**Background**

Contract sprayers treat small, terraced or wet fields that a tractor can't enter. Today they do it with knapsack sprayers, which is slow and exposes the operator to the chemical. They need an electric six-rotor crop-spraying drone with a 10 litre tank, which two people can run from a small trailer at the edge of the field.

**Goals**

- Carry and spray 10 litres (10 kg) of liquid per flight.
- Deliver at least 2 L/min at 3 bar through standard flat-fan tips, over a swath of at least 3 m from 1.5 m above the crop.
- Hover for 8 minutes at full take-off mass and land with a fifth of the charge left.
- Full thrust of at least twice the take-off weight.
- Batteries changed within 2 minutes without tools.
- All power cut from outside the aircraft, without tools.
- A damaged arm replaced at the field with hand tools, with the tank left in place.

**Constraints**

- At most 2.3 m across with propellers fitted, the width of the trailer bed.
- At most 20 kg with batteries and an empty tank.
- At least 100 mm of clearance under the lowest part, for stubble.
- Stand on a 20 degree slope without tipping.
- Survive a landing at 1.2 m/s with a full tank.
- Withstand crop chemicals, rain and its own spray mist.
- 100 aircraft a year. Parts should cost no more than 4,000 euros per aircraft, and all dedicated tooling together no more than 20,000 euros.

**Design reasoning**

**What 30 kg in the air asks of six rotors**

At the brief's limits the aircraft takes off at 20 + 10 = 30 kg. Twice that weight is 589 N, or 98 N a rotor, so I size each drive and arm for 100 N.

The mass budget is 15.8 kg dry. Adding up the pieces gives an estimate of 17.7 kg, so I work with 27.7 kg at take-off, which is 45 N a rotor in hover.

**Propeller size and fixed arms**

Neighbouring rotors on a hexagon stand as far apart as they stand from the centre. With 50 mm between blade tips, the 2.3 m width allows propellers of about 730 mm. I take 650 mm on a 1,400 mm motor diagonal, because they reach the thrust on shorter arms. The span is then about 2,050 mm.

The aircraft fits the trailer as it stands, so I leave out folding arms. A hinge would sit near the root, where bending is greatest. Three rotors turn each way, so their torques cancel in hover.

**Drive and battery**

Ideal hover power at 45 N on a 650 mm disc is 335 W. With losses I estimate 555 W, or 12.5 A at 44.4 V. Hover then takes about 1.5 N m against the motor's rated 1.8. Full thrust takes 1.5 × 100/45 = 3.3 N m, which is the motor's whole peak rating. The propeller sits directly on the motor, with no gearing.

Two six-cell 16 Ah packs in series feed six 80 A speed controllers. In parallel at 22.2 V, full throttle would draw about 84 A an arm instead of 42 A, too much for the 60 A arm plugs. Hover draws 6 × 12.5 = 75 A, so four fifths of 16 Ah lasts 10.2 minutes.

**A tank wrapped round the hub**

A full tank 100 mm off the centre would pitch the aircraft with 98 N × 0.1 m = 9.8 N m, and that would fade as it empties. So the tank is centred under the hub. The hub sits in a well in its top, and six lobes rise between the arms. It takes an estimated 10.6 litres up to the filler neck.

Six sealed columns pass through it and break up the sloshing. Four hold 12 mm tie rods from the hub to a 4 mm tray; two carry hoses and cables.

The tank is rotationally moulded in HDPE, with turned HDPE necks spin-welded in. An injection mould for a body this size would use up the tooling money.

**Arms and hub**

Each arm is a 35 × 1.5 mm carbon tube in two split clamps between hub plates 46 mm apart. Flight thrust bends it by 100 N × 572 mm = 57 N m, or 45 MPa on a section modulus of 1,268 mm³. Landing is worse, as the legs hang from four of the arms.

The hub plates are 3 mm 7075 aluminium, laser-cut. Carbon laminate would be lighter, but the 20 kg limit leaves room for aluminium. It costs less and takes tapped holes and clinch nuts directly. Clamps, saddles and motor plates are milled 6061; the straps are 7075.

With its bolts slack and its key screw out, an arm slides out along its axis. Other key screws keep each motor upright and each leg plumb.

**Legs for a slope and a hard landing**

Legs straight down from their clamps would stand 107 mm either side of the middle. With the centre of mass at 400 mm, the aircraft would tip at 15 degrees. Splayed 35 degrees from vertical, the feet stand 225 mm out and it tips at 29 degrees.

I size the legs at 1.5 m/s, where the 18 × 14 mm carbon tube reaches an estimated 480 MPa. At the brief's 1.2 m/s that falls to 384 MPa, which means about 730 N up at each foot. The leg socket's M16 stud must be tightened onto its shoulder. Its bare 13.7 mm neck would see 161 N m / 252 mm³ = 640 MPa, more than 7075 can take. I still have to work out the preload that keeps the shoulder shut, and whether the 6061 bracket's face and thread bear it.

The same landing bends the arm by 730 N × 321 mm = 234 N m, or 185 MPa. The outer root clamp then takes 5 kN, or 2.5 kN a bolt.

**Spray line**

Four nozzles hang under the two side arms, which have no legs, at 335 and 660 mm from the centre. This saves a separate boom. Four 0.6 L/min tips pass 2.4 L/min at 3 bar; the bought diaphragm pump gives 3.5 L/min at that pressure.

Liquid runs from a central sump through strainer, pump and flow meter, then up the columns and out under the arms. It touches no aluminium. Manifolds and drops are acetal, milled and turned.

**A dry bay for batteries and boards**

The lower shell and canopy are vacuum-formed ABS, whose simple moulds suit 100 sets a year. A foam seal, a foam bung round the leads and a membrane breather protect the bay. Four quarter-turn latches hold the canopy.

A loop key on the rear facet carries the link between the packs. Pulled out, it cuts every supply.

The speed controllers' leads run inside the arms and rise through the bung to a ring-shaped power board. Above it, a phenolic deck carries the packs, with the flight board between them on gel mounts. A steel plate under that board brings its upright resonance to 27 Hz, below the rotors' 41 Hz. Small brackets and covers are printed in PA12, which needs no tooling.

**Order of assembly and service**

1. Fix the lower clamp halves and tie rods to the lower plate, add the upper plate with its halves, and leave the bolts slack.
2. Build each arm with its motor, slide it in, key it and tighten it. Clamp on legs and nozzles.
3. Fit the lower shell, then tank, tray, sump and pump. Let the cables down the columns, and connect the hoses.
4. Fit bung, power board and deck, then packs, canopy and propellers. The loop key goes in last.

To change an arm, take off canopy and packs. A long key reaches the root bolts through holes in deck and board. The arm's plugs are reached with the deck lifted.

**Check against the brief**

- Liquid: not shown yet. The estimate of 10.6 litres is only 6% over the 10 needed, so the volume must be worked out with the moulding's wall and shrinkage tolerances, and measured on a first tank.
- Flow: met on ratings, 2.4 L/min at 3 bar.
- Swath: 110 degree fans from 1.5 m reach about 5.6 m edge to edge; even cover is to be tested.
- Hover: 10.2 minutes calculated; to be tested.
- Thrust: 600 N against 272 N, or 2.2 times the weight; to be tested, as the motors have no torque to spare there.
- Battery change: no tools needed; the time is to be tested.
- Power cut from outside: missed while the rotors turn, as the loop key lies inside their ring. With the rotors stopped, the key cuts everything without tools.
- Arm change: possible with the tank in place; to be tried.
- Width: met, 2,050 mm.
- Dry mass: met, 17.7 kg by estimate, though over my own budget.
- Clearance: met, 115 mm under the drain cock.
- Slope: met, 29 degrees.
- Landing: not shown, and to be tested after a change. The outer root bolts just reach their 2.5 kN preload with all four feet sharing the load, so a landing on fewer feet would open the clamps. They need larger bolts or a wider spacing. The carbon tubes' strength, also at the arms' key screw holes, has to be checked against the stresses above.
- Chemicals and rain: to be tested.
- Cost: not costed. Before release the parts must be priced against 4,000 euros, and all moulds and other tooling against 20,000. Formed shells, a rotationally moulded tank, laser-cut plates and bought tubes serve it.

Some weak spots remain. Nothing disconnects the packs in flight; the flight board can only limit current and land. The loop key lies inside the ring of rotors, so they must have stopped before anyone reaches for it. Before release the aircraft needs a stop that holds them still from outside their ring, without the flight board's help, and is tested against tripping in flight, which would bring the aircraft down. I still have to work out whether it breaks the link between the packs, which carries about 250 A at full throttle, or the six throttle signals, and how a person works it from outside the ring. The model does not have this stop yet.

design.py (build123d, millimetres) builds the pieces and their assembly, and ends with product, the parts list, where each made piece names the folder of its shop programs. Its other words: bodies: what moves as one, the first standing still; joins: how the copies of a body hold; joints: a tree, each at 0 in the pose drawn; holds_by: the pair that keeps a setting, or hand, or load; cables: drawn only; order: each copy with the way it comes from, and how far; show: about six seconds of the product at work; comes_out: pulls right out; carries: the load of its use; yearly: how many are made in a year; spec: the ratings, loads, sizes and flows of such a product; drives: what moves each axis; tools: tool points with their payload; balances: it walks, flies, swims or balances. Part 1 of 4:

FILE: design.py
"""Six-rotor crop sprayer with a 10 litre tank. The nose points to -y; arms are numbered anticlockwise from +x."""

import functools
import math

from build123d import *


UP = (Align.CENTER, Align.CENTER, Align.MIN)
DOWN = (Align.CENTER, Align.CENTER, Align.MAX)
CLEAR = {3: 3.4, 4: 4.5, 5: 5.5}  # clearance holes, by screw size
PITCH = {3: 0.5, 4: 0.7, 5: 0.8, 10: 1.5, 16: 1.5}  # M16 is the fine thread
SINK = {3: 6.8, 4: 9}  # countersinks for ISO 10642 heads
G18, G18_PITCH, G14, G14_PITCH = 9.73, 0.907, 13.16, 1.337  # G1/8 and G1/4 ports, ISO 228

# ---- Arms. An arm's x runs out along its tube and is the distance from the hub's axis.
ARM_ANGLES = range(0, 360, 60)
LEG_ARMS, SPRAY_ARMS, NOSE_ARMS = (1, 2, 4, 5), (0, 3), (4, 5)  # the rear legs mirror the front ones
DIHEDRAL = 2
ROOT_R, ROOT_Z = 94, 363  # the tube's axis, midway between its root clamps and the hub plates
TUBE_D, TUBE_WALL, TUBE_START, TUBE_END = 35, 1.5, 56, 668
CLAMP_W, CLAMP_BOLT_Y, CLAMP_SPLIT, CLAMP_EDGE = 54, 23, 0.5, 0.8  # each half stands back by the split, so that it squeezes
ROOT_CLAMP_R, ROOT_CLAMP_T = (66, 122), 12
ROOT_CLAMP_STEP = (ROOT_CLAMP_R[1] - ROOT_R) * math.tan(math.radians(DIHEDRAL))
# Two screws fix each half to its plate: their places differ from the low half to the high one, so that each fits one seat, one way round
ROOT_FIX_LOW, ROOT_FIX_HIGH, ROOT_FIX_TAP = (2, 14), (-2, 11.5), 6
CLINCH_NUT = (7.9, 2, 5.4, 0.9)  # M4: body and shank, each across and high
CLAMP_T, SADDLE_H, STRAP_WALL, STRAP_CROWN, STRAP_EAR, STRAP_BLEND = 10, 21, 4, 20.5, 13, 4.2
MOTOR_CLAMP_X, LEG_CLAMP_X, NOZZLE_CLAMP_X = (642, 662), (196, 232), (316, 642)
ROOT_KEY_X, MOTOR_KEY_X, LEG_KEY_X = 111, MOTOR_CLAMP_X[0], LEG_CLAMP_X[0]  # screws whose tips enter the tube and clock it, its motor and its leg
ROOT_KEY_HOLE, KEY_HOLE = 3.2, 4.2
PLUG_FLANGE, PLUG_SPIGOT, PLUG_D, PLUG_BORE, PLUG_HOLLOW = 3, 31, 31.6, 28, 30  # the motor's key screw also holds the plug
GROMMET_FLANGE, GROMMET_SPIGOT, GROMMET_D, GROMMET_BORE = 2, 8, 32.6, 24
ARM_LEADS = ((4.5, -5.6, -3.6), (4.5, 0, 3.6), (2.5, 5.2, 10))  # minus, plus and signal: diameter, and y at the speed controller and in the hub
ARM_LEAD_Z, LEAD_RISE = 8, 35  # at the speed controller; the radius at which all leads rise into the shell
GLAND_D, GLAND_Z, GLAND_FLANGE = 20, 3.5, (23, 1.5)  # the leads' plugs pass this hole in the arm plug, and a split gland then shuts it

# ---- Rotor drives
MOTOR_X = 702  # the arm's rise brings this to a radius of 700
MOTOR_PLATE_T, MOTOR_PLATE_R, MOTOR_PLATE_TAIL, MOTOR_PLATE_DRAIN = 5, 30, 66, 16
DRAIN_GROOVE = (10, 2)  # wide and deep: it leads from the drain out over the speed controller
MOTOR_D, MOTOR_H, MOTOR_PCD, MOTOR_BASE_H = 80, 52, 40, 8
STATOR_D, STATOR_Z, STATOR_H, STATOR_SLOTS, STATOR_BORE, MAGNETS = 70, 14, 20, 24, 30, 28
STATOR_PLAY, STATOR_SHOULDER = 0.04, 34  # the stator is bonded onto the base's tube, down on a shoulder
SHAFT_D, BEARING_D, BEARING_SEAT, BEARING_W, BEARING_Z = 12, 24, 23.99, 6, (5, 34)  # 6901 bearings in K7 seats
PHASE_X, PHASE_Y, PHASE_SLOT = -21, (-3.5, 0, 3.5), (13, 5)
PHASE_PLUG, PHASE_FLANGE, PHASE_PLAY = (20, 7, 9), (23, 10, 1.5), 0.2  # the motor's plug and how far it enters the speed controller; its flange lies in the motor plate
PHASE_SEAL, PHASE_GROOVE, PHASE_SEAL_Z = 1, (1.3, 0.7), -8  # an O-ring on the plug seals the socket: its cord, its groove wide and deep, and its place under the motor
ESC_D, ESC_H, ESC_BODY, ESC_SCREW_Y, ESC_SEAT = 52, 16, 11, 21, 8
PROP_HUB_D, PROP_HUB_H, PROP_SPIGOT, PROP_PCD = 36, 12, 10, 20
PROP_CAP_D, PROP_CAP_H, PROP_CAP_EDGE, PROP_CAP_BORE = 30, 4, 1, 10.1
# Blade sections: radius, chord, pitch angle, thickness, leading edge ahead of the axis, height of the chord's middle
BLADE = [(6, 26, 0, 9, 13, 6), (24, 27, 4, 8.5, 13, 6), (45, 33, 13, 7.5, 15, 6), (75, 52, 21, 6, 19, 4), (112, 64, 18, 5.5, 21, 3.5),
         (165, 59, 13, 4.8, 21, 6), (220, 49, 10, 3.8, 18, 8.5), (275, 36, 8, 2.8, 14, 11), (310, 26, 7, 2, 10, 12.5), (325, 14, 7, 1.4, 3, 13)]
BLADE_ANGLES = (-78, -21, 32, -75, -21, 27)
CLOCKWISE, ANTICLOCKWISE = (2, 4, 5), (0, 1, 3)  # three of each hand in the PPNNPN order: their torques cancel in hover

PLATE_T, PLATE_GAP = 3, 46
LOWER_PLATE_Z, UPPER_PLATE_Z = ROOT_Z - PLATE_GAP / 2 - PLATE_T, ROOT_Z + PLATE_GAP / 2
HUB_TOP = UPPER_PLATE_Z + PLATE_T
UPPER_FLAT, UPPER_CORNER, HUB_OPENING = 151, 166, 100
UPPER_EDGE = 0.3  # a hand meets the upper plate's rim, so the mill breaks it on both faces; it is drawn square
LOWER_REACH, LOWER_HALF_W, LOWER_DISC, LOWER_OPENING = 129, 30, 88, 96
ACCESS = 7  # holes in board and deck for the key that reaches an arm's bolts

# ---- Shells. A row is z, distance to the six flats, distance to the six corner facets; the skin stands its edge radius outside.
SHELL_T = 2
FLOOR_Z = HUB_TOP + SHELL_T
SHELL_BASE, SHELL_BASE_R = [(395, 146.5, 162), (425, 151, 169)], 6
SHELL_BOWL, SHELL_BOWL_R, SHELL_RIM = [(408, 143, 159), (451, 173, 190), (480, 174.5, 191.5)], 8, 458
CANOPY, CANOPY_R, CANOPY_RIM = [(430, 181, 198.5), (494, 167, 183.5), (506, 123, 135), (517, 59, 65)], 10, 451
CANOPY_TOP = CANOPY[-1][0] + CANOPY_R
RIDGE_BASE, RIDGE_TOP, RIDGE_REACH, RIDGE_W, RIDGE_CORNER, RIDGE_SLOPE, RIDGE_R = 497, 515, (70, 184), 64, 24, 40, 6  # the shoulder on each corner
PILLAR_R, PILLAR_D, PILLAR_TAP, PILLAR_FLATS = 152, 12, 11, (10, 8)  # tapped M5 at foot and head, with flats for a spanner
LATCH_D, LATCH_HEAD, LATCH_PIN, LATCH_SEAT = 6, (14, 2.5), (2, 9.5), (14, 14, 2)  # quarter-turn stud; its receptacle across and high, and the wall that the pin turns under
LATCH_HOLE, LATCH_GROMMET = 10, (14, 1.5)  # the grommet holds the stud captive, seals it and is its spring
LATCH_Z = RIDGE_TOP - SHELL_T - LATCH_GROMMET[1]
PILLAR_L = LATCH_Z - LATCH_SEAT[1] - HUB_TOP
SHELL_SCREW = (150, 24)
SEAL_SQUEEZE = 1
HEAD_ROOM, POST_ROOM = 9, 13  # holes in the shell's floor for the bolt heads, and for the pillars and deck posts
FLOOR_OPENING, BUNG_D, BUNG_T = 76, 77, 10  # a foam bung shuts the way of the leads
ANTENNA_Y, ANTENNA_D, ANTENNA_H = 40, 21, 50  # it stands off the middle and passes through the canopy, which therefore fits one way only
ANTENNA_Z, ANTENNA_STUD, ANTENNA_FLAT, ANTENNA_HOLE, ANTENNA_GROMMET = 515, 12, 4, 25, (31, 2)  # the stud's flat clocks the compass
PANEL_Z, PANEL_WINDOW, PANEL_SCREW_X, PANEL_FLANGE = 429, (40.6, 20.6, 3.3), 26, (62, 26, 5)  # the rear facet carries the arming key's socket
PANEL_PORT_X, PANEL_PORT, PANEL_HOLE = 50, 12, 12.2  # status lamp and breather

# ---- Power board, deck and avionics
BOARD_T, BOARD_R, BOARD_HOLE_R, BOARD_POST = 2, 106, 66, 6
BOARD_TONGUE = [(82, 0), (82, 67), (100, 85), (100, 122), (67, 122), (67, 145)]  # half of the part that carries the packs' sockets
BOARD_Z = FLOOR_Z + BOARD_POST
BOARD_TOP = BOARD_Z + BOARD_T
BOARD_POST_R, BOARD_POST_ANGLES, BOARD_TONGUE_POST, BOARD_SCREW_HOLE = 97, (30, 150, 210, 270, 330), (30, 112), 3.2
SOCKET_R, THROTTLE_SOCKET, ACCESSORY_ANGLES = 68, (71, 15.5), (30, 150, 210, 330)  # mouths face the opening; pump, flow meter, probe, radar
BATTERY_SOCKET, BATTERY_PIN_PITCH, KEY_LEAD_Y, HARNESS_Y = (42, 133), 19, 106, -88
BALANCE_SOCKET, LAMP_SOCKET = (84, 105), (88, 115)
XT60 = (15.6, 8.2, 18, 11)  # width, height, socket length, and how far the plug stands out
QS10, HEAVY_LEAD = (40, 20, 24, 26), 8.5  # and its 6 AWG lead
XT60_PINS, VH_PINS, QS10_PIN_HOLE, KEY_LEAD_HOLE = (16.4, 7.2, 2.7), (13.4, 3.96, 1.7), 10.2, 6  # behind the mouth, pitch and hole
# Leads with unlike pins have unlike plugs: JST XH with 2 ways for a throttle, 3 for the lamp, 4 for a 5 V unit and 9 for a pack's cells, and JST VH for the pump
XH2, XH3, XH, XH9, VH = (7.4, 6.2, 11.5, 3), (9.9, 5.8, 7, 3), (12.4, 6.2, 11.5, 3), (24.9, 5.8, 7, 3), (7.9, 10.5, 15.4, 3)
ACCESSORY_SIZES = (VH, XH, XH, XH)
IDC = (40.6, 9, 9, 5)
PLUG_GRIP = 0.01
DECK_POST, DECK_POST_R, DECK_POST_ANGLES = 35, 118, (30, 150, 210, 330)
DECK_T, DECK_W, DECK_Y, DECK_CORNER = 3, 236, (-110, 90), 16
DECK_Z = HUB_TOP + DECK_POST
DECK_TOP = DECK_Z + DECK_T
PACK, PACK_X, PACK_Y, PACK_LEAD_X, PACK_LEAD_Z, BALANCE_LEAD_Z = (76, 190, 65), 80, -10, (58, 77), 50, 28
PACK_PAD, PACK_STRAP, PACK_STRAP_Y = (72, 156, 5), (15, 1.2), (-35, 35)
STOP, STOP_FOOT, STOP_SCREW, STOP_PLAY = (36, 4, 20), (15, 3.5), (12, 8), 0.5  # a stop at each end of each pack; its foot lies under the pack
PACK_Z = DECK_TOP + PACK_PAD[2]
# Gel mounts of 0.26 N/mm sideways and 0.85 upright carry 117 g: 15 and 27 Hz, against 41 Hz a turn and 82 Hz a blade in the slowest hover
FLIGHT_BOARD, FLIGHT_Y, FLIGHT_HOLES, DAMPER, INERTIA_T = (64, 66, 1.6), -28, (54, 56), (10, 12), 2
INERTIA_Z = DECK_TOP + DAMPER[1]
FLIGHT_Z = INERTIA_Z + INERTIA_T + BOARD_POST
FLIGHT_TOP = FLIGHT_Z + FLIGHT_BOARD[2]
FLIGHT_HARNESS_Y, FLIGHT_SOCKET_X, USB, BUZZER = -24, (14.5, -14.5, 0), (25, 15), (-24, 14.5)  # sockets of receiver, radio and compass
COVER_H, COVER_WALL, COVER_LUG, USB_WINDOW, SOUND_HOLE = 11, 1.6, 3, (10, 12), 10  # the window takes a USB micro-B plug, 8.5 x 10.6
MODULE, MODULE_X, MODULE_Y, MODULE_SCREWS = (34, 30, 18), 19, 48, 22
STAND_FOOT, STAND_WALL, STAND_TOP, STAND_Y, STAND_KNEE = (31.5, 13), 4, 32, (18, 29, 53), 45  # the antenna's stand: front face, back of the legs, back of the top
STAND_H = ANTENNA_Z - DECK_TOP

# ---- Tank. A row is z, distance to the six flats, corner radius.
TANK_WALL = 3
TANK_UPPER = [(238, 190, 50), (293, 179, 45), (340, 162, 37), (381, 146, 30)]
TANK_LOWER = [(238, 190, 50), (226, 188, 50), (206, 116, 50)]  # the underside
TANK_PARTING, TANK_TOP, TANK_BOTTOM = TANK_UPPER[0][0], TANK_UPPER[-1][0], TANK_LOWER[-1][0]
WELL_Z = 324  # the hub sits in a well, and six lobes rise between the arms
LOBE = [(96, 31), (133, 31), (146, 21), (260, 21)]  # a lobe's side, along and across the arm beside it
COLUMN_R, ROD_COLUMN, HOSE_COLUMN = 88, (24, 20), (36, 31)  # sealed columns that baffle the liquid: mouth and waist
NECK_D, NECK_PITCH, NECK_BORE, NECK_H = 48, 3, 36, 18  # M48 x 3
NECK_FLANGE, NECK_RELIEF, NECK_SPIGOT = (52, 2.5), (44, 4.5), 40  # spin-welded into the tank
FILLER_Y, FILLER_BOSS, SCOOP_D, SCOOP_Z, SCOOP_FLARE = -159, 60, 68, 317, 45  # the recess opens toward the nose, so that finger and thumb meet across the cap
SUMP_D, SUMP_FLOOR, SUMP_Z = 80, 58, 199
FILLER_TOP, SUMP_END = SCOOP_Z + NECK_H, SUMP_Z - NECK_H
FILLER_CAP_D, FILLER_CAP_H, FILLER_CAP_TOP = 60, 18, 3
VENT_D, VENT_SEAT = 14, FILLER_CAP_TOP - 1  # the vent valve's umbrella is the button in the middle of the cap
VENT_STEM, VENT_BORE, VENT_BILL, VENT_SLIT, VENT_RELIEF = 5, 2, (4, 9), (4, 0.1), (1.5, 4.5)  # the bill's start and end under the cap; the relief holes' size and radius
GASKET, GASKET_FITTED = (47.5, 39, 2), 1.6
SUMP_SEAT = SUMP_END - GASKET_FITTED
BOWL_D, BOWL_DEPTH, BOWL_FLANGE, BOWL_FLATS, BOWL_CHAMBER, BOWL_PLAY, SUMP_PORT = 39, 31, (44.4, 3.5), 35, (18, 21), 0.4, 15.4
SIEVE_COLLAR = (35.6, 3)  # centres a sieve in its neck
COCK_L, COCK_STUD, COCK_FLATS, COCK_BORE, COCK_BALL, COCK_STEM, COCK_HANDLE = 33, 9, 20, 8, 11.2, 5, (24, 17, 27)  # the drain cock
COCK_Z, COCK_AXIS = SUMP_SEAT - BOWL_DEPTH, Pos(0, 0, -13) * Rot(90, 0, 0)
SUMP_NUT_D, SUMP_NUT_SKIRT, SUMP_NUT_DEPTH, SUMP_NUT_FLATS, SUMP_NUT_FLAT_TOP, SUMP_NUT_RELIEF = 60, 15, 6.5, 55, 2, (49, 2, -2)
PORT_Z = SUMP_SEAT - SUMP_PORT  # the level of all plumbing under the tank
TANK_PAD, TANK_PAD_FITTED = (216, 92, 8), 5.4
TRAY_T, TRAY_D, TRAY_OPENING, TRAY_REAR = 4, 216, 86, (-108, 104, 168)
TRAY_HOLE, TRAY_GROMMET = 29, (25, 35, 2)  # the way of hose and cables into a column; its grommet's bore, and flanges across and thick
TRAY_TOP = TANK_BOTTOM - TANK_PAD_FITTED
TRAY_Z = TRAY_TOP - TRAY_T
ROD_D, ROD_TAP, ROD_L = 12, 13, LOWER_PLATE_Z - TRAY_TOP  # tapped M5 at both ends
ROD_FLATS, ROD_PLAY, ROD_WASHER = (8, 2.7), 0.3, (5.3, 15, 1)  # its flats sit in the lower plate, which keeps it from turning
BUSH_D, BUSH_NECK, BUSH_LAND, BUSH_SPIGOT, BUSH_BORE = 38, 18, 3, (22, 8), 12.3
BUSH_H = LOWER_PLATE_Z - WELL_Z

# ---- Spray system
SPRAY_BAR = 3
HOSE, HOSE_BEND = (8, 6), 25
PUMP_Y, PUMP_PORT, PUMP_FEET = 126, 48, [(x, y) for x in (30, 90) for y in (-33, 33)]
PUMP_THROW = 2.7  # of the eccentric: 2 mL a turn
METER_X, METER_Y, METER_PORT, METER_FEET = -81, 128, 34, [(-21, 0), (21, 0)]
RADAR, RADAR_Y, RADAR_FEET = (52, 36, 14), -68, [(-31, -4), (31, -4)]
FOOT_T, INSERTION = 4, 16  # the units' feet; how deep a hose goes into a push-in port
M8_STUB, M8_PLUG = (8, 6), (10, 28)  # each unit under the tank has an M8 x 1 connector, IEC 61076-2-104: A-coded on the 5 V sensors, B-coded on the 12 V pump
Y_PIECE, Y_SPREAD = 38, 7
MANIFOLD_X, MANIFOLD_W, MANIFOLD_H, MANIFOLD_EAR, MANIFOLD_AXIS, MANIFOLD_BORE, DROP_X = (-6, 33), 20, 21, 6, 9.5, 5, 14
MANIFOLD_EARS, SLEEVE_D, M4_WASHER = 58, 7, (4.3, 9, 0.8)  # metal sleeves take the clamp screws' pull past the plastic
PORT_DEPTH, PORT_THREAD, O_RING, O_RING_SEAT = 9, 7.5, (10, 1.5), (13.2, 1.15)
DROP_D, DROP_WAIST, DROP_L, DROP_STUD, DROP_RELIEF, DROP_BORE = 20, 18, 32, 7, (8.2, 2), 4
DROP_FLATS = (17, 8)  # for a spanner
NOZZLE_NOSE, NOZZLE_SEAT = (16, 1.5), -44  # M16 x 1.5
TIP_D, TIP_FLANGE, TIP_END, TIP_FLATS = 11, (14.5, 2), -62, (9, 7)  # the tip is turned by its flats until its fan lies along the arm, and the cap then clamps it

# ---- Legs
LEG_D, LEG_WALL, LEG_SPLAY = 18, 2, 33  # the splay is measured from the arm's own vertical; a full aircraft landing at 1.5 m/s brings the carbon to 480 MPa
LEG_X = sum(LEG_CLAMP_X) / 2
BRACKET_FLANGE, BRACKET_W, BRACKET_FACE, BRACKET_HEEL = (48, 8), 26, 24, -7
SOCKET_D, SOCKET_L, SOCKET_DEPTH, SOCKET_BORE, SOCKET_STUD, SOCKET_RELIEF = 24, 52, 44, 18.2, (16, 16), (13.7, 3)  # the leg is bonded into its socket
SOCKET_RELIEF_R = 1  # the stud's neck carries the leg's bending, so its relief is rounded
SOCKET_FLATS = (21, 7)  # for a spanner
FOOT_D, FOOT_L, FOOT_BORE = 23, 22, 17


def polar(radius, angle):
    return radius * math.cos(math.radians(angle)), radius * math.sin(math.radians(angle))


def round_hub(points, angles=ARM_ANGLES):
    """The given (x, y) points, turned to each of the angles."""
    return [tuple(Vector(*p).rotate(Axis.Z, a))[:2] for a in angles for p in points]


def spot(place, *point):
    """Where a point of a placed piece lies in the product."""
    return (place * Pos(*point)).position


TURNS = [Rot(0, 0, a) for a in ARM_ANGLES]
ARMS = [turn * Pos(ROOT_R, 0, ROOT_Z) * Rot(0, -DIHEDRAL, 0) * Pos(-ROOT_R, 0, 0) for turn in TURNS]
FLIP = Rot(180, 0, 0)
SIDES = (-CLAMP_BOLT_Y, CLAMP_BOLT_Y)
ROOT_BOLTS = round_hub([(r, y) for r in ROOT_CLAMP_R for y in SIDES])
ROOT_KEYS = round_hub([(spot(ARMS[0], ROOT_KEY_X, 0, (TUBE_D - TUBE_WALL) / 2).X, 0)])
ROOT_SEATS = [[Pos(r, 0, LOWER_PLATE_Z + PLATE_T), Pos(r, 0, UPPER_PLATE_Z) * Rot(0, 180, 0)] for r in ROOT_CLAMP_R]  # inner and outer, each below and above
LOW_SEATS, HIGH_SEATS = (ROOT_SEATS[0][0], ROOT_SEATS[1][1]), (ROOT_SEATS[1][0], ROOT_SEATS[0][1])
LOWER_FIXES, UPPER_FIXES = (round_hub([tuple(spot(seats[plate], x, side * y, 0))[:2] for seats, (x, y) in ((LOW_SEATS, ROOT_FIX_LOW), (HIGH_SEATS, ROOT_FIX_HIGH)) for side in (-1, 1)])
                            for plate in (0, 1))
PILLARS = [polar(PILLAR_R, ARM_ANGLES[k]) for k in LEG_ARMS]
SHELL_SCREWS = round_hub([SHELL_SCREW])
COLUMNS = round_hub([(COLUMN_R, 0)])
RODS, CHIMNEYS = [COLUMNS[k] for k in LEG_ARMS], [COLUMNS[k] for k in SPRAY_ARMS]
BOARD_POSTS = [polar(BOARD_POST_R, a) for a in BOARD_POST_ANGLES] + [(s * BOARD_TONGUE_POST[0], BOARD_TONGUE_POST[1]) for s in (-1, 1)]
ARM_PINS = round_hub([(SOCKET_R + XT60_PINS[0], side * XT60_PINS[1] / 2) for side in (-1, 1)])
PUMP_PINS = round_hub([(SOCKET_R + VH_PINS[0], side * VH_PINS[1] / 2) for side in (-1, 1)], ACCESSORY_ANGLES[:1])
BATTERY_PINS = [(i * BATTERY_SOCKET[0] + j * BATTERY_PIN_PITCH / 2, BATTERY_SOCKET[1]) for i in (-1, 1) for j in (-1, 1)]
KEY_LEADS = [(side * BATTERY_PIN_PITCH / 2, KEY_LEAD_Y) for side in (-1, 1)]
BOARD_ACCESS = [(x, y) for x, y in ROOT_BOLTS + ROOT_KEYS if y > BOARD_TONGUE[2][1]]
DECK_ACCESS = [(x, y) for x, y in ROOT_BOLTS + ROOT_KEYS if abs(x) < DECK_W / 2 and DECK_Y[0] < y < DECK_Y[1]]
DECK_POSTS = [polar(DECK_POST_R, a) for a in DECK_POST_ANGLES]
FLIGHT_POSTS = [(i * FLIGHT_HOLES[0] / 2, j * FLIGHT_HOLES[1] / 2) for i in (-1, 1) for j in (-1, 1)]
DAMPERS = [(x, y + FLIGHT_Y) for x, y in FLIGHT_POSTS]
MODULE_HOLES = [(i * MODULE_X + j * MODULE_SCREWS / 2, MODULE_Y) for i in (1, -1) for j in (-1, 1)]
STAND_HOLES = [(side * STAND_FOOT[0], STAND_FOOT[1]) for side in (-1, 1)]
STOPS = [Pos(side * PACK_X, PACK_Y, DECK_TOP) * Rot(0, 0, turn) * Pos(0, PACK[1] / 2 + STOP_PLAY) for side in (1, -1) for turn in (0, 180)]
STOP_SCREWS = [(side * STOP_SCREW[0], -STOP_SCREW[1]) for side in (-1, 1)]
STOP_HOLES = [tuple(spot(stop, *p))[:2] for stop in STOPS for p in STOP_SCREWS]
BOWL_SLOPE = math.degrees(math.atan2(SHELL_BOWL[1][1] - SHELL_BOWL[0][1], SHELL_BOWL[1][0] - SHELL_BOWL[0][0]))
PANEL_Y = SHELL_BOWL[0][1] + (PANEL_Z - SHELL_BOWL[0][0]) * math.tan(math.radians(BOWL_SLOPE)) + SHELL_BOWL_R / math.cos(math.radians(BOWL_SLOPE))
PANEL = Pos(0, PANEL_Y, PANEL_Z) * Rot(-90 - BOWL_SLOPE, 0, 0)  # on the outside of the rear facet, its z pointing outward
PANEL_HOLES = {CLEAR[3]: [(side * PANEL_SCREW_X, 0) for side in (-1, 1)], PANEL_HOLE: [(side * PANEL_PORT_X, 0) for side in (-1, 1)]}
MOTOR_HOLES = [polar(MOTOR_PCD / 2, a) for a in (45, 135, 225, 315)]
PROP_HOLES = [polar(PROP_PCD / 2, a) for a in (45, 135, 225, 315)]
MOTOR_CLAMP_HOLES = [(x - MOTOR_X, y) for x in MOTOR_CLAMP_X for y in SIDES]
BRACKET_HOLES = [(x - LEG_X, y) for x in LEG_CLAMP_X for y in SIDES]
BRACKET_KEY = (LEG_KEY_X - LEG_X, 0)
PUMP_HOLES = [(x, PUMP_Y + y) for x, y in PUMP_FEET]
METER_HOLES = [(METER_X + x, METER_Y + y) for x, y in METER_FEET]
RADAR_HOLES = [(x, RADAR_Y + y) for x, y in RADAR_FEET]
LEG_TOP = BRACKET_FACE + SOCKET_L - SOCKET_DEPTH  # along the leg, from the bracket's top to the tube's
LEG_L = round((spot(ARMS[0], LEG_X, 0, -SADDLE_H).Z - FOOT_D / 2) / math.cos(math.radians(LEG_SPLAY + DIHEDRAL)) - LEG_TOP, 1)


def turned(points):
    """A solid of revolution about z from its (radius, z) outline; a third number rounds that corner."""
    with BuildPart(mode=Mode.PRIVATE) as solid:
        with BuildSketch(Plane.XZ) as section:
            Polygon(*[p[:2] for p in points], align=None)
            for r, z, edge in [p for p in points if len(p) == 3]:
                fillet(section.vertices().sort_by_distance((r, z, 0))[0], edge)
        revolve(axis=Axis.Z)
    return solid.part


def hexagon_nut_shape(flats, height):
    """A hexagon prism on z = 0 with turned corners."""
    with BuildPart(mode=Mode.PRIVATE) as prism:
        with BuildSketch():
            RegularPolygon(flats / 2, 6, major_radius=False)
        extrude(amount=height)
        edge = flats * 0.06
        add(turned([(0, 0), (flats / 2, 0), (flats * 0.6, edge), (flats * 0.6, height - edge), (flats / 2, height), (0, height)]), mode=Mode.INTERSECT)
    return prism.part


def spanner_flats(across, z0, z1, count=2):
    """What is milled away between two heights to leave flats, the first of them toward +x."""
    with BuildPart(mode=Mode.PRIVATE) as waste:
        with Locations((0, 0, z0)), PolarLocations(across / 2, count):
            Box(across / 2, 2 * across, z1 - z0, align=(Align.MIN, Align.CENTER, Align.MIN))
    return waste.part


def ring(bore, d, height):
    """A washer or sleeve on z = 0."""
    with BuildPart() as part:
        Cylinder(d / 2, height, align=UP)
        Hole(bore / 2)
    return part.part


def grommet(bore, hole, wall, flange, thick):
    """It sits in a wall whose underside is z = 0."""
    with BuildPart() as part:
        add(turned([(bore / 2, -thick), (flange / 2, -thick, 0.6 * thick), (flange / 2, 0), (hole / 2, 0), (hole / 2, wall), (flange / 2, wall), (flange / 2, wall + thick, 0.6 * thick), (bore / 2, wall + thick)]))
    return part.part


# ======== Hub


def facet_ring(z, flat, corner):
    """The twelve points of a hexagon whose corners are cut off."""
    half = 2 * (flat - corner * math.cos(math.radians(30)))
    return [Vector(corner, side * half, z).rotate(Axis.Z, a) for a in ARM_ANGLES for side in (-1, 1)]


def make_upper_plate():
    with BuildPart() as plate:
        with BuildSketch() as flat:
            Polygon(*facet_ring(0, UPPER_FLAT, UPPER_CORNER), align=None)
            fillet(flat.vertices(), 6)
            Circle(HUB_OPENING / 2, mode=Mode.SUBTRACT)
            with PolarLocations(134, 6, 30):
                RectangleRounded(16, 52, 7, mode=Mode.SUBTRACT)  # lightening
            with PolarLocations(89, 6):
                RectangleRounded(24, 26, 7, mode=Mode.SUBTRACT)  # lightening
        extrude(amount=PLATE_T)
        for places, d in ((ROOT_BOLTS + DECK_POSTS, CLEAR[4]), (PILLARS, CLEAR[5]), (ROOT_KEYS + SHELL_SCREWS + BOARD_POSTS, 3)):
            with Locations(*places):
                Hole(d / 2)
        with Locations(*[(x, y, PLATE_T) for x, y in UPPER_FIXES]):
            CounterSinkHole(CLEAR[3] / 2, SINK[3] / 2, counter_sink_angle=90)
    return plate.part


def make_lower_plate():
    with BuildPart() as plate:
        with BuildSketch() as flat:
            Circle(LOWER_DISC)
            with PolarLocations(LOWER_REACH / 2, 6):
                Rectangle(LOWER_REACH, 2 * LOWER_HALF_W)
            fillet(flat.vertices().filter_by(lambda v: math.hypot(v.X, v.Y) > LOWER_REACH), 4)
            fillet(flat.vertices().filter_by(lambda v: math.hypot(v.X, v.Y) < LOWER_DISC + 1), 8)
            Circle(LOWER_OPENING / 2, mode=Mode.SUBTRACT)
            with PolarLocations(107, 6):
                RectangleRounded(14, 26, 6, mode=Mode.SUBTRACT)  # lightening
            with BuildSketch(mode=Mode.PRIVATE) as seat:
                Circle((ROD_D + ROD_PLAY) / 2)
                Rectangle(ROD_FLATS[0] + ROD_PLAY, 2 * ROD_D, mode=Mode.INTERSECT)
            with Locations(*RODS):
                add(seat.sketch, mode=Mode.SUBTRACT)
        extrude(amount=PLATE_T)
        with Locations(*ROOT_BOLTS):
            Hole(CLINCH_NUT[2] / 2)
        with Locations(*[Pos(x, y) * FLIP for x, y in LOWER_FIXES]):
            CounterSinkHole(CLEAR[3] / 2, SINK[3] / 2, counter_sink_angle=90)
    return plate.part


def make_edge_trim():
    """It lines the lower plate's opening, where the cables pass."""
    return grommet(LOWER_OPENING - 3, LOWER_OPENING, PLATE_T, LOWER_OPENING + 8, 1.2)


def make_clinch_nut():
    body, high, shank, deep = CLINCH_NUT
    with BuildPart() as nut:
        Cylinder(body / 2, high, align=UP)
        Cylinder(shank / 2, deep, align=DOWN)
        Hole(4 / 2)
    return nut.part


def root_clamp(centre, fix):
    """Half of a root clamp, its flat back on z = 0 and its bore, tilted by the dihedral, at the height given."""
    with BuildPart() as clamp:
        Box(ROOT_CLAMP_T, CLAMP_W, centre - CLAMP_SPLIT, align=UP)
        fillet(clamp.edges().filter_by(Axis.X), CLAMP_EDGE)
        with Locations(Pos(0, 0, centre) * Rot(0, 90 - DIHEDRAL, 0)):
            Cylinder(TUBE_D / 2, 2 * ROOT_CLAMP_T, mode=Mode.SUBTRACT)
        with Locations(*[(0, y) for y in SIDES]):
            Hole(CLEAR[4] / 2)
        with Locations(*[(fix[0], side * fix[1]) for side in (-1, 1)]):
            Cylinder(3 / 2, ROOT_FIX_TAP, align=UP, mode=Mode.SUBTRACT)
    return clamp.part


def make_root_clamp_low():
    return root_clamp(PLATE_GAP / 2 - ROOT_CLAMP_STEP, ROOT_FIX_LOW)


def make_root_clamp_high():
    return root_clamp(PLATE_GAP / 2 + ROOT_CLAMP_STEP, ROOT_FIX_HIGH)


# ======== Arms


TUBE_KEYS = ((ROOT_KEY_X, ROOT_KEY_HOLE, 1), (MOTOR_KEY_X, KEY_HOLE, 1), (LEG_KEY_X, KEY_HOLE, -1))  # place, size, and top or underside; in a side arm the last is a drain


def make_arm_tube():
    with BuildPart() as tube:
        with BuildSketch(Plane.YZ):
            Circle(TUBE_D / 2)
            Circle(TUBE_D / 2 - TUBE_WALL, mode=Mode.SUBTRACT)
        extrude(amount=TUBE_END - TUBE_START)
        for x, d, side in TUBE_KEYS:
            with Locations((x - TUBE_START, 0, side * TUBE_D / 2)):
                Cylinder(d / 2, TUBE_D / 2, mode=Mode.SUBTRACT)
    return tube.part


def make_arm_plug():
    """Its flange stands on z = 0, the end of the tube."""
    with BuildPart() as plug:
        add(turned([(0, PLUG_FLANGE), (TUBE_D / 2 - 1, PLUG_FLANGE), (TUBE_D / 2, PLUG_FLANGE - 1), (TUBE_D / 2, 0), (PLUG_D / 2, 0), (PLUG_D / 2, 0.6 - PLUG_SPIGOT),
                    (PLUG_D / 2 - 0.6, -PLUG_SPIGOT), (PLUG_BORE / 2, -PLUG_SPIGOT), (PLUG_BORE / 2, PLUG_HOLLOW - PLUG_SPIGOT), (0, PLUG_HOLLOW - PLUG_SPIGOT)]))
        with Locations((-GLAND_Z, 0)):
            Hole(GLAND_D / 2)
        with Locations(Pos(0, 0, MOTOR_KEY_X - TUBE_END) * Rot(0, -90, 0)):
            Cylinder(KEY_HOLE / 2, TUBE_D, align=UP, mode=Mode.SUBTRACT)
    return plug.part


def make_lead_gland():
    """Its flange stands on z = 0, the arm plug's face. It is slit from each hole to the rim, and laid round the leads."""
    r, (flange, thick), deep = GLAND_D / 2, GLAND_FLANGE, PLUG_FLANGE + PLUG_SPIGOT - PLUG_HOLLOW + 2
    with BuildPart() as gland:
        add(turned([(0, thick), (flange / 2, thick, 1), (flange / 2, 0), (r, 0), (r, 1 - deep), (r - 1, -deep), (0, -deep)]))
        for d, y, _ in ARM_LEADS:
            with Locations((GLAND_Z - ARM_LEAD_Z, y)):
                Hole(d / 2)
    return gland.part


def make_root_grommet():
    """Its flange stands on z = 0, the start of the tube, and leads it into the clamps; the leads' plugs pass through it."""
    with BuildPart() as bush:
        add(turned([(GROMMET_BORE / 2, GROMMET_FLANGE, 1.5), (TUBE_D / 2 - 1.5, GROMMET_FLANGE), (TUBE_D / 2, 0), (GROMMET_D / 2, 0), (GROMMET_D / 2, 1 - GROMMET_SPIGOT),
                    (GROMMET_D / 2 - 1, -GROMMET_SPIGOT), (GROMMET_BORE / 2, -GROMMET_SPIGOT)]))
    return bush.part


def clamp_half(outline):
    """Half of a tube clamp on the +z side of the x axis, from its outline."""
    with BuildPart(mode=Mode.PRIVATE) as half:
        with BuildSketch(Plane.YZ) as section:
            add(outline)
            Circle(TUBE_D / 2, mode=Mode.SUBTRACT)
            fillet(section.vertices().filter_by(lambda v: abs(v.X) > CLAMP_BOLT_Y or v.Y < 2 * CLAMP_SPLIT), CLAMP_EDGE)  # also the bore's lead-in
        extrude(amount=CLAMP_T / 2, both=True)
        with Locations(*[(0, y) for y in SIDES]):
            Cylinder(CLEAR[4] / 2, SADDLE_H, align=UP, mode=Mode.SUBTRACT)
    return half.part


def make_saddle():
    with BuildSketch() as outline:
        with Locations((0, (SADDLE_H + CLAMP_SPLIT) / 2)):
            Rectangle(CLAMP_W, SADDLE_H - CLAMP_SPLIT)
    with BuildPart() as saddle:
        add(clamp_half(outline.sketch))
        Hole(KEY_HOLE / 2)
    return saddle.part


def make_strap():
    with BuildSketch() as outline:
        Circle(TUBE_D / 2 + STRAP_WALL)
        Rectangle(CLAMP_W, 2 * STRAP_EAR)
        split(bisect_by=Plane.ZX.offset(CLAMP_SPLIT))
        fillet(outline.vertices().filter_by(lambda v: abs(v.X) < CLAMP_BOLT_Y), STRAP_BLEND)
        split(bisect_by=Plane.ZX.offset(STRAP_CROWN), keep=Keep.BOTTOM)
    return clamp_half(outline.sketch)


def phase_outline(size, play=0):
    with BuildSketch(mode=Mode.PRIVATE) as outline:
        SlotOverall(size[0] + play, size[1] + play, rotation=90)
    return outline.sketch


def make_motor_plate():
    """Its underside lies on z = 0, about the motor's axis."""
    with BuildPart() as plate:
        with BuildSketch() as flat:
            Circle(MOTOR_PLATE_R)
            Rectangle(MOTOR_PLATE_TAIL, CLAMP_W + 1, align=(Align.MAX, Align.CENTER))
            fillet(flat.vertices().group_by(Axis.X)[0], 4)
            fillet(flat.vertices().filter_by(lambda v: -MOTOR_PLATE_R < v.X < -1), 12)
            Circle(MOTOR_PLATE_DRAIN / 2, mode=Mode.SUBTRACT)
            with Locations((PHASE_X, 0)):
                add(phase_outline(PHASE_PLUG, PHASE_PLAY), mode=Mode.SUBTRACT)
        extrude(amount=MOTOR_PLATE_T)
        with BuildSketch(Plane.XY.offset(MOTOR_PLATE_T)):
            with Locations((PHASE_X, 0)):
                add(phase_outline(PHASE_FLANGE, PHASE_PLAY))
        extrude(amount=-PHASE_FLANGE[2], mode=Mode.SUBTRACT)
        Box(MOTOR_PLATE_R + 1, *DRAIN_GROOVE, align=(Align.MIN, Align.CENTER, Align.MIN), mode=Mode.SUBTRACT)
        with Locations(*MOTOR_CLAMP_HOLES):
            Hole(CLEAR[4] / 2)
        with Locations(*[Pos(x, y) * FLIP for x, y in MOTOR_HOLES]):
            CounterSinkHole(CLEAR[4] / 2, SINK[4] / 2, counter_sink_angle=90)
        with Locations((MOTOR_KEY_X - MOTOR_X, 0)):
            Hole(4 / 2)
        with Locations((0, -ESC_SCREW_Y), (0, ESC_SCREW_Y)):
            Hole(3 / 2)
    return plate.part


# ======== Rotor drives


def make_motor_base():
    r, seat, tube, tube_top = MOTOR_D / 2, BEARING_SEAT / 2, (STATOR_BORE - STATOR_PLAY) / 2, BEARING_Z[1] + BEARING_W
    with BuildPart() as base:
        add(turned([(seat, 0), (r - 5, 0), (r, 4), (r, MOTOR_BASE_H + 1), (r - 2, MOTOR_BASE_H + 1), (r - 2, 4.5), (25, 4.5), (25, MOTOR_BASE_H), (STATOR_SHOULDER / 2, MOTOR_BASE_H),
                    (STATOR_SHOULDER / 2, STATOR_Z), (tube, STATOR_Z), (tube, tube_top - 0.5), (tube - 0.5, tube_top),
                    (seat, tube_top), (seat, BEARING_Z[1]), (10.5, BEARING_Z[1]), (10.5, BEARING_Z[0] + BEARING_W), (seat, BEARING_Z[0] + BEARING_W)]))
        with BuildSketch():
            with PolarLocations(32.5, 8, 22.5):
                SlotOverall(15, 4, rotation=90)  # cooling air
            with Locations((PHASE_X, 0)):
                SlotOverall(*PHASE_SLOT, rotation=90)
            with Locations(*MOTOR_HOLES):
                Circle(4 / 2)
        extrude(amount=MOTOR_BASE_H, mode=Mode.SUBTRACT)
    return base.part


def make_motor_stator():
    with BuildPart() as stator:
        with BuildSketch(Plane.XY.offset(STATOR_Z)):
            Circle(STATOR_D / 2)
        extrude(amount=STATOR_H)
        with BuildSketch(Plane.XY.offset(STATOR_Z - 4)):
            Circle(STATOR_D / 2 - 2)
            Circle(STATOR_BORE / 2 + 3, mode=Mode.SUBTRACT)
        extrude(amount=STATOR_H + 8)  # the coils' ends
        with BuildSketch():
            Circle(STATOR_BORE / 2)
            with PolarLocations(STATOR_D / 2 - 5, STATOR_SLOTS, 180 / STATOR_SLOTS):
                Rectangle(14, 1.2)
        extrude(amount=MOTOR_H, mode=Mode.SUBTRACT)
    return stator.part


def make_motor_bell():
    r, shaft, groove, shoulder = MOTOR_D / 2, SHAFT_D / 2, 11.5 / 2, BEARING_Z[1] + BEARING_W
    with BuildPart() as bell:
        add(turned([(0, 2), (shaft - 0.5, 2), (shaft, 2.5), (shaft, BEARING_Z[0] - 1.1), (groove, BEARING_Z[0] - 1.1), (groove, BEARING_Z[0]), (shaft, BEARING_Z[0]), (shaft, shoulder), (7.5, shoulder),
                    (7.5, shoulder + 2), (15, shoulder + 2), (17, 47), (30, 47), (r - 2, 42), (r - 2, MOTOR_BASE_H + 2), (r, MOTOR_BASE_H + 2), (r, 44, 4), (31, MOTOR_H - 2, 6), (PROP_HUB_D / 2, MOTOR_H - 2),
                    (PROP_HUB_D / 2, MOTOR_H), (PROP_SPIGOT / 2, MOTOR_H), (PROP_SPIGOT / 2, MOTOR_H + PROP_HUB_H + 2), (PROP_SPIGOT / 2 - 1, MOTOR_H + PROP_HUB_H + 3), (0, MOTOR_H + PROP_HUB_H + 3)]))
        with BuildSketch(Plane.XY.offset(STATOR_Z)):
            with PolarLocations(STATOR_D / 2 + 1.9, MAGNETS):
                Rectangle(3, 6.4)
        extrude(amount=STATOR_H)
        with BuildSketch(Plane.XY.offset(MOTOR_H)):
            with PolarLocations(26, 8):
                RectangleRounded(11, 12, 3)  # air windows between the spokes
        extrude(amount=-8, mode=Mode.SUBTRACT)
        with Locations(*[(x, y, MOTOR_H) for x, y in PROP_HOLES]):
            Cylinder(3 / 2, 8, align=DOWN, mode=Mode.SUBTRACT)
    return bell.part


def make_bearing_inner():
    return ring(SHAFT_D, 15.8, BEARING_W)


def make_bearing_outer():
    with BuildPart() as race:
        Cylinder(BEARING_D / 2, BEARING_W, align=UP)
        chamfer(race.edges().filter_by(GeomType.CIRCLE), 0.3)
        Hole(8.1)
    return race.part


def make_circlip():
    """DIN 471, 12 x 1."""
    inner, lug, gap = 11.5 / 2, 3.3, 3.3
    with BuildPart() as clip:
        with BuildSketch():
            with Locations((0, 0.4)):
                Circle(inner + 1.4)
            with Locations((0, -0.6 * inner)):
                Rectangle(gap + 6.8, inner + lug, align=(Align.CENTER, Align.MAX))
            Circle(inner + lug, mode=Mode.INTERSECT)
            Circle(inner, mode=Mode.SUBTRACT)
            Rectangle(gap, inner + 2 * lug, align=(Align.CENTER, Align.MAX), mode=Mode.SUBTRACT)
            with Locations((-3.3, -6.6), (3.3, -6.6)):
                Circle(1.7 / 2, mode=Mode.SUBTRACT)
        extrude(amount=1)
    return clip.part


def make_phase_plug():
    """The motor's three leads are potted in it. Its flange hangs from z = 0, the motor's base."""
    with BuildPart() as plug:
        extrude(phase_outline(PHASE_FLANGE), amount=-PHASE_FLANGE[2])
        extrude(phase_outline(PHASE_PLUG), amount=-MOTOR_PLATE_T - PHASE_PLUG[2])
        chamfer(plug.edges().group_by(Axis.Z)[0], 0.8)
        with BuildSketch(Plane.XY.offset(PHASE_SEAL_Z)):
            add(phase_outline(PHASE_FLANGE))
            add(phase_outline(PHASE_PLUG, -2 * PHASE_GROOVE[1]), mode=Mode.SUBTRACT)
        extrude(amount=PHASE_GROOVE[0] / 2, both=True, mode=Mode.SUBTRACT)
    return plug.part


def make_phase_seal():
    """An O-ring as it lies in the phase plug's groove, with its middle plane on z = 0."""
    path = phase_outline(PHASE_PLUG, PHASE_SEAL - 2 * PHASE_GROOVE[1]).wire()
    with BuildPart() as seal:
        with BuildSketch(Plane(path @ 0, z_dir=path % 0)):
            Circle(PHASE_SEAL / 2)
        sweep(path=path)
    return seal.part


def make_speed_controller():
    """A potted, finned case that hangs from z = 0; the arm's leads enter on its -x side, and it goes onto the motor's plug as it is screwed on."""
    with BuildPart() as case:
        Cylinder(ESC_D / 2, ESC_H, align=DOWN)
        fillet(case.edges().group_by(Axis.Z)[0], 3)
        with Locations((10, 0, -ESC_BODY)), GridLocations(1, 5, 1, 7):
            Box(ESC_D, 3, ESC_H, align=DOWN, mode=Mode.SUBTRACT)
        with Locations((-ESC_D / 2, 0, 0)):
            Box(10, 24, ESC_H, align=(Align.MIN, Align.CENTER, Align.MAX))
        with BuildSketch():
            with Locations((PHASE_X, 0)):
                add(phase_outline(PHASE_PLUG, PHASE_PLAY))
        extrude(amount=-PHASE_PLUG[2] - 0.5, mode=Mode.SUBTRACT)
        chamfer(case.faces().sort_by(Axis.Z)[-1].inner_wires()[0].edges(), 0.5)  # the O-ring's lead-in
        with Locations(*[Pos(0, y, -ESC_H) * FLIP for y in (-ESC_SCREW_Y, ESC_SCREW_Y)]):
            CounterBoreHole(CLEAR[3] / 2, 3.2, ESC_H - ESC_SEAT)
    return case.part


def aerofoil(radius, chord, angle, thickness, lead, height):
    """A cambered section across a blade that lies along +x and runs toward +y."""
    camber = 0.04 * chord * min(angle / 7, 1)
    stations = [(1 - math.cos(math.pi * k / 7)) / 2 for k in range(8)]

    def point(s, side):
        half = 5 * thickness * (0.2969 * math.sqrt(s) - 0.126 * s - 0.3516 * s**2 + 0.2843 * s**3 - 0.1036 * s**4) + 0.5 * s * math.sqrt(1 - s)
        across = Vector(0, chord * (0.5 - s), 4 * camber * s * (1 - s) + side * half).rotate(Axis.X, angle)
        return across + Vector(radius, lead - chord / 2 * math.cos(math.radians(angle)), height)

    back, face = ([point(s, side) for s in stations] for side in (1, -1))
    return Wire([Edge.make_spline(side, parameters=list(range(len(side)))) for side in (back[::-1], face)])


@functools.cache
def make_propeller_ccw():
    blade = Solid.make_loft([aerofoil(*row) for row in BLADE])
    with BuildPart() as propeller:
        Cylinder(PROP_HUB_D / 2, PROP_HUB_H, align=UP, rotation=(0, 0, 90))
        with PolarLocations(0, 2):
            add(blade)
        Hole(PROP_SPIGOT / 2 + 0.02)
        with Locations(*PROP_HOLES):
            Hole(3.2 / 2)
    return propeller.part


def make_propeller_cw():
    with BuildPart() as propeller:
        add(mirror(make_propeller_ccw(), Plane.XZ, mode=Mode.PRIVATE))
    return propeller.part


def make_propeller_cap():
    with BuildPart() as cap:
        Cylinder(PROP_CAP_D / 2, PROP_CAP_H, align=UP)
        chamfer(cap.edges().group_by(Axis.Z)[-1], PROP_CAP_EDGE)
        Hole(PROP_CAP_BORE / 2)
        with Locations(*PROP_HOLES):
            Hole(CLEAR[3] / 2)
    return cap.part


# ======== Legs


def make_leg_bracket():
    """Its top lies on z = 0, under two saddles; the leg's axis passes through the origin."""
    face = Rot(0, -LEG_SPLAY, 0) * Pos(0, 0, -BRACKET_FACE)
    toe, heel = spot(face, BRACKET_W / 2, 0, 0), spot(face, -BRACKET_W / 2, 0, 0)
    with BuildPart() as bracket:
        with BuildSketch() as flange:
            with Locations((-BRACKET_FLANGE[0] / 2, 0)):
                RectangleRounded(BRACKET_FLANGE[0] / 2 + round(toe.X), CLAMP_W, 3, align=(Align.MIN, Align.CENTER))
        extrude(amount=-BRACKET_FLANGE[1])
        with BuildSketch():
            with Locations((BRACKET_HEEL, 0)):
                RectangleRounded(round(toe.X) - BRACKET_HEEL, BRACKET_W, 3, align=(Align.MIN, Align.CENTER))
        extrude(amount=round(heel.Z))
        with Locations(face):
            Box(2 * BRACKET_W, 2 * BRACKET_W, BRACKET_W, align=DOWN, mode=Mode.SUBTRACT)
            Cylinder(SOCKET_STUD[0] / 2, 2 * BRACKET_FACE, align=UP, mode=Mode.SUBTRACT)
        with Locations(*BRACKET_HOLES, BRACKET_KEY):
            Hole(4 / 2)
    return bracket.part


def make_leg_socket():
    """Its shoulder lies on z = 0, with the M16 x 1.5 stud above and the leg's seat below."""
    r, stud, length, bore, neck, relief = SOCKET_D / 2, SOCKET_STUD[0] / 2, SOCKET_STUD[1], SOCKET_BORE / 2, SOCKET_RELIEF[0] / 2, SOCKET_RELIEF[1]
    with BuildPart() as socket:
        add(turned([(0, length), (stud - 1, length), (stud, length - 1), (stud, relief), (neck, relief, SOCKET_RELIEF_R), (neck, 0, SOCKET_RELIEF_R), (r - 0.5, 0), (r, -0.5),
                    (r, 6 - SOCKET_L), (r - 1, -SOCKET_L), (bore + 0.4, -SOCKET_L), (bore, 0.4 - SOCKET_L), (bore, SOCKET_DEPTH - SOCKET_L), (0, SOCKET_DEPTH - SOCKET_L)]))
        add(spanner_flats(SOCKET_FLATS[0], -SOCKET_FLATS[1], 0), mode=Mode.SUBTRACT)
    return socket.part


def make_leg_tube():
    with BuildPart() as tube:
        with BuildSketch():
            Circle(LEG_D / 2)
            Circle(LEG_D / 2 - LEG_WALL, mode=Mode.SUBTRACT)
        extrude(amount=LEG_L)
    return tube.part

def make_foot():
    with BuildPart() as foot:
        Sphere(FOOT_D / 2)
        Cylinder(FOOT_D / 2, FOOT_L, align=UP)
        chamfer(foot.edges().group_by(Axis.Z)[-1], 1)
        Cylinder(FOOT_BORE / 2, FOOT_L, align=UP, mode=Mode.SUBTRACT)  # stretched over the leg
    return foot.part




def faceted(rings):
    """A solid of flat facets through rings of points."""
    faces = [Face(Wire.make_polygon(ring)) for ring in (rings[0], rings[-1])]
    for low, high in zip(rings, rings[1:]):
        faces += [Face(Wire.make_polygon([low[i - 1], low[i], high[i], high[i - 1]])) for i in range(len(low))]
    return Solid(Shell(faces)).fix()


def rounded_facets(rings, radius):
    """That solid, grown by the radius, which rounds all its edges."""
    return offset(faceted(rings), radius, kind=Kind.ARC, mode=Mode.PRIVATE)


@functools.cache
def shell_body(wall):
    with BuildPart(mode=Mode.PRIVATE) as body:
        add(rounded_facets([facet_ring(*row) for row in SHELL_BASE], SHELL_BASE_R - wall))
        add(rounded_facets([facet_ring(*row) for row in SHELL_BOWL], SHELL_BOWL_R - wall))
    return body.part


@functools.cache
def canopy_body(wall):
    inset = wall / math.cos(math.radians(RIDGE_SLOPE))
    with BuildPart(mode=Mode.PRIVATE) as ridge:
        with BuildSketch(Plane.XY.offset(RIDGE_BASE)):
            with Locations((sum(RIDGE_REACH) / 2, 0)):
                RectangleRounded(RIDGE_REACH[1] - RIDGE_REACH[0] - 2 * inset, RIDGE_W - 2 * inset, RIDGE_CORNER - inset)
        extrude(amount=RIDGE_TOP - RIDGE_BASE - wall, taper=RIDGE_SLOPE)
        fillet(ridge.faces().sort_by(Axis.Z)[-1].edges(), RIDGE_R - wall)
    with BuildPart(mode=Mode.PRIVATE) as body:
        add(rounded_facets([facet_ring(*row) for row in CANOPY], CANOPY_R - wall))
        with PolarLocations(0, 6):
            add(ridge.part)
    return body.part


SHELL_HOLES = {HEAD_ROOM: ROOT_BOLTS + ROOT_KEYS, POST_ROOM: PILLARS + DECK_POSTS, CLEAR[3]: SHELL_SCREWS + BOARD_POSTS}


def make_lower_shell():
    """Its floor is bedded in sealant on the upper plate, and the leads come in through the bung."""
    with BuildPart() as shell:
        add(shell_body(0))
        add(shell_body(SHELL_T), mode=Mode.SUBTRACT)
        split(bisect_by=Plane.XY.offset(SHELL_RIM), keep=Keep.BOTTOM)
        with BuildSketch(Plane.XY.offset(HUB_TOP)):
            Circle(FLOOR_OPENING / 2)
            for d, places in SHELL_HOLES.items():
                with Locations(*places):
                    Circle(d / 2)
        extrude(amount=2 * SHELL_T, both=True, mode=Mode.SUBTRACT)
        with BuildSketch(Plane(PANEL)):
            RectangleRounded(*PANEL_WINDOW)
            for d, places in PANEL_HOLES.items():
                with Locations(*places):
                    Circle(d / 2)
        extrude(amount=2 * SHELL_T, both=True, mode=Mode.SUBTRACT)
    return shell.part


TRAY_CABLES = (4, 3, 3, 3)  # diameters, for pump, flow meter, probe and radar


def make_cable_bung():
    """Each lead is laid into a notch of its rim, and the floor's edge then shuts the notch."""
    notches = [(angle, d, y) for angle in ARM_ANGLES for d, _, y in ARM_LEADS] + [(angle, d, 0) for angle, d in zip(ACCESSORY_ANGLES, TRAY_CABLES)]
    with BuildPart() as bung:
        with BuildSketch():
            Circle(BUNG_D / 2)
            for angle, d, y in notches:
                with Locations(Rot(0, 0, angle) * Pos(LEAD_RISE + 5, y)):
                    SlotCenterToCenter(10, d, mode=Mode.SUBTRACT)
        extrude(amount=BUNG_T)
    return bung.part


def make_key_socket():
    """The arming key's socket. Its flange lies inside the shell, whose outside is z = 0."""
    with BuildPart() as socket:
        with BuildSketch():
            RectangleRounded(*QS10[:2], 3)
        extrude(amount=-QS10[2])
        with BuildSketch(Plane.XY.offset(-SHELL_T)):
            RectangleRounded(*PANEL_FLANGE[:2], 5)
            with Locations(*PANEL_HOLES[CLEAR[3]]):
                Circle(3 / 2, mode=Mode.SUBTRACT)
        extrude(amount=-PANEL_FLANGE[2])
        extrude(keyed_outline(QS10, 2), amount=-QS10[2] / 2, mode=Mode.SUBTRACT)
    return socket.part


def make_arming_key():
    """A plug whose two contacts are joined inside it, with an eye for a finger."""
    with BuildPart() as key:
        extrude(keyed_outline(QS10, 2 - PLUG_GRIP), amount=-QS10[2] / 2)
        with BuildSketch():
            RectangleRounded(QS10[0] + 3, QS10[1] + 3, 4)
        extrude(amount=18)
        with BuildSketch(Plane.XZ):
            with Locations((0, 26)):
                Circle(17)
                Circle(11, mode=Mode.SUBTRACT)
        extrude(amount=3, both=True)
    return key.part


def make_status_lamp():
    """Its bezel stands on z = 0; its lead leaves sideways."""
    with BuildPart() as lamp:
        add(turned([(0, 4), (4.5, 4, 2.4), (4.5, 1.5), (7.5, 1.5, 1), (7.5, 0), (PANEL_PORT / 2, 0), (PANEL_PORT / 2, -16), (0, -16)]))
    return lamp.part


def make_breather():
    """Its hexagon stands on z = 0."""
    with BuildPart() as vent:
        add(hexagon_nut_shape(16, 3))
        add(turned([(0, 6), (7.5, 6, 2), (7.5, 0), (PANEL_PORT / 2, 0), (PANEL_PORT / 2, -10), (3, -10), (3, 2), (0, 2)]))
    return vent.part


def make_canopy():
    with BuildPart() as canopy:
        add(canopy_body(0))
        add(canopy_body(SHELL_T), mode=Mode.SUBTRACT)
        split(bisect_by=Plane.XY.offset(CANOPY_RIM))
        with Locations(*[(x, y, RIDGE_TOP) for x, y in PILLARS]):
            Cylinder(LATCH_HOLE / 2, 4 * SHELL_T, mode=Mode.SUBTRACT)
        with Locations((0, ANTENNA_Y, CANOPY_TOP)):
            Cylinder(ANTENNA_HOLE / 2, 4 * SHELL_T, mode=Mode.SUBTRACT)
    return canopy.part


def make_canopy_seal():
    """Foam strip round the lower shell's lip; the canopy squeezes it by a third."""
    with BuildPart() as seal:
        add(rounded_facets([facet_ring(*row) for row in CANOPY], CANOPY_R - SHELL_T + SEAL_SQUEEZE))
        split(bisect_by=Plane.XY.offset(CANOPY_RIM + 2.5))
        split(bisect_by=Plane.XY.offset(SHELL_RIM - 0.5), keep=Keep.BOTTOM)
        add(shell_body(0), mode=Mode.SUBTRACT)
    return seal.part


def tapped_rod(d, length, depth, flats):
    """It stands on z = 0, is tapped M5 at foot and head, and has two flats at its head."""
    with BuildPart() as rod:
        Cylinder(d / 2, length, align=UP)
        chamfer(rod.edges().filter_by(GeomType.CIRCLE), 0.5)
        with Locations(FLIP, Pos(0, 0, length)):
            Cylinder(5 / 2, depth, align=DOWN, mode=Mode.SUBTRACT)
        add(spanner_flats(flats[0], length - flats[1], length), mode=Mode.SUBTRACT)
    return rod.part


def make_pillar():
    return tapped_rod(PILLAR_D, PILLAR_L, PILLAR_TAP, PILLAR_FLATS)


def make_latch_receptacle():
    """Its top lies on z = 0, and its M5 stud goes into a pillar."""
    d, high, wall = LATCH_SEAT
    with BuildPart() as receptacle:
        add(turned([(LATCH_D / 2 + 0.6, 0), (d / 2, 0), (d / 2, -high), (5 / 2, -high), (5 / 2, -high - 8), (0, -high - 8), (0, -8), (d / 2 - 1.5, -8), (d / 2 - 1.5, -wall),
                    (LATCH_D / 2 + 0.1, -wall), (LATCH_D / 2 + 0.1, -0.5)]))
        Box(LATCH_PIN[0] + 0.4, LATCH_PIN[1] + 0.6, wall, align=DOWN, mode=Mode.SUBTRACT)
        add(spanner_flats(d - 2, -high, 5 - high), mode=Mode.SUBTRACT)
    return receptacle.part


def make_latch_stud():
    """Drawn shut, with z = 0 at the receptacle's top and its bail folded flat."""
    (head, thick), (pin, long), top = LATCH_HEAD, LATCH_PIN, SHELL_T + 2 * LATCH_GROMMET[1]
    with BuildPart() as stud:
        add(turned([(0, top + thick), (head / 2, top + thick, 1), (head / 2, top), (LATCH_D / 2, top), (LATCH_D / 2, -5.5), (LATCH_D / 2 - 1, -6.5), (0, -6.5)]))
        with Locations((0, 0, -LATCH_SEAT[2] - pin / 2)):
            Cylinder(pin / 2, long, rotation=(0, 90, 0))
        with BuildSketch(Plane.XY.offset(top + 0.4)):
            with Locations((0, 3)):
                Circle(head / 2 + 2)
                Circle(head / 2 + 0.4, mode=Mode.SUBTRACT)
        extrude(amount=1.6)
    return stud.part


def make_latch_grommet():
    return grommet(LATCH_D, LATCH_HOLE, SHELL_T, *LATCH_GROMMET)


def make_antenna():
    """It stands on z = 0; its two leads leave the end of its stud."""
    top = CANOPY_TOP + ANTENNA_H - ANTENNA_Z
    with BuildPart() as antenna:
        add(turned([(0, top), (ANTENNA_D / 2, top, 3), (ANTENNA_D / 2, 0), (5, 0), (5, -ANTENNA_STUD), (0, -ANTENNA_STUD)]))
        with Locations((0, ANTENNA_FLAT)):
            Box(10, 2, ANTENNA_STUD, align=(Align.CENTER, Align.MIN, Align.MAX), mode=Mode.SUBTRACT)
    return antenna.part


def make_antenna_grommet():
    return grommet(ANTENNA_D, ANTENNA_HOLE, SHELL_T, *ANTENNA_GROMMET)


def make_antenna_stand():
    """A portal that stands on the deck, z = 0, and reaches back over receiver and radio."""
    (x, y), (front, leg, back), wall, top = STAND_FOOT, STAND_Y, STAND_WALL, STAND_TOP / 2
    with BuildPart() as stand:
        with BuildSketch(Plane.XZ):
            Polygon((-x - wall, 0), (x + wall, 0), (top, STAND_H), (-top, STAND_H), align=None)
            with BuildSketch(Plane.XY, mode=Mode.PRIVATE) as opening:
                Polygon((-x, 0), (x, 0), (top + 1 - wall, STAND_H - wall), (wall - top - 1, STAND_H - wall), align=None)
                fillet(opening.vertices().group_by(Axis.Y)[-1], 2)
            add(opening.sketch, mode=Mode.SUBTRACT)
        extrude(amount=-back)
        with BuildSketch(Plane.YZ):
            Polygon((front, 0), (leg, 0), (leg, STAND_KNEE), (back, STAND_H - wall), (back, STAND_H), (front, STAND_H), align=None)
        extrude(amount=x + wall, both=True, mode=Mode.INTERSECT)
        with BuildSketch():
            with GridLocations(2 * x, 1, 2, 1), Locations((0, y - 5)):
                RectangleRounded(2 * wall + 1, leg - y + 6, 2, align=(Align.CENTER, Align.MIN))
            with Locations(*STAND_HOLES):
                Circle(CLEAR[3] / 2, mode=Mode.SUBTRACT)
        extrude(amount=wall)
        with BuildSketch(Plane.XY.offset(STAND_H)):
            with Locations((0, ANTENNA_Y)):
                Circle(5.2)
            split(bisect_by=Plane.ZX.offset(ANTENNA_Y + ANTENNA_FLAT + 0.2), keep=Keep.BOTTOM)
        extrude(amount=-wall, mode=Mode.SUBTRACT)
    return stand.part
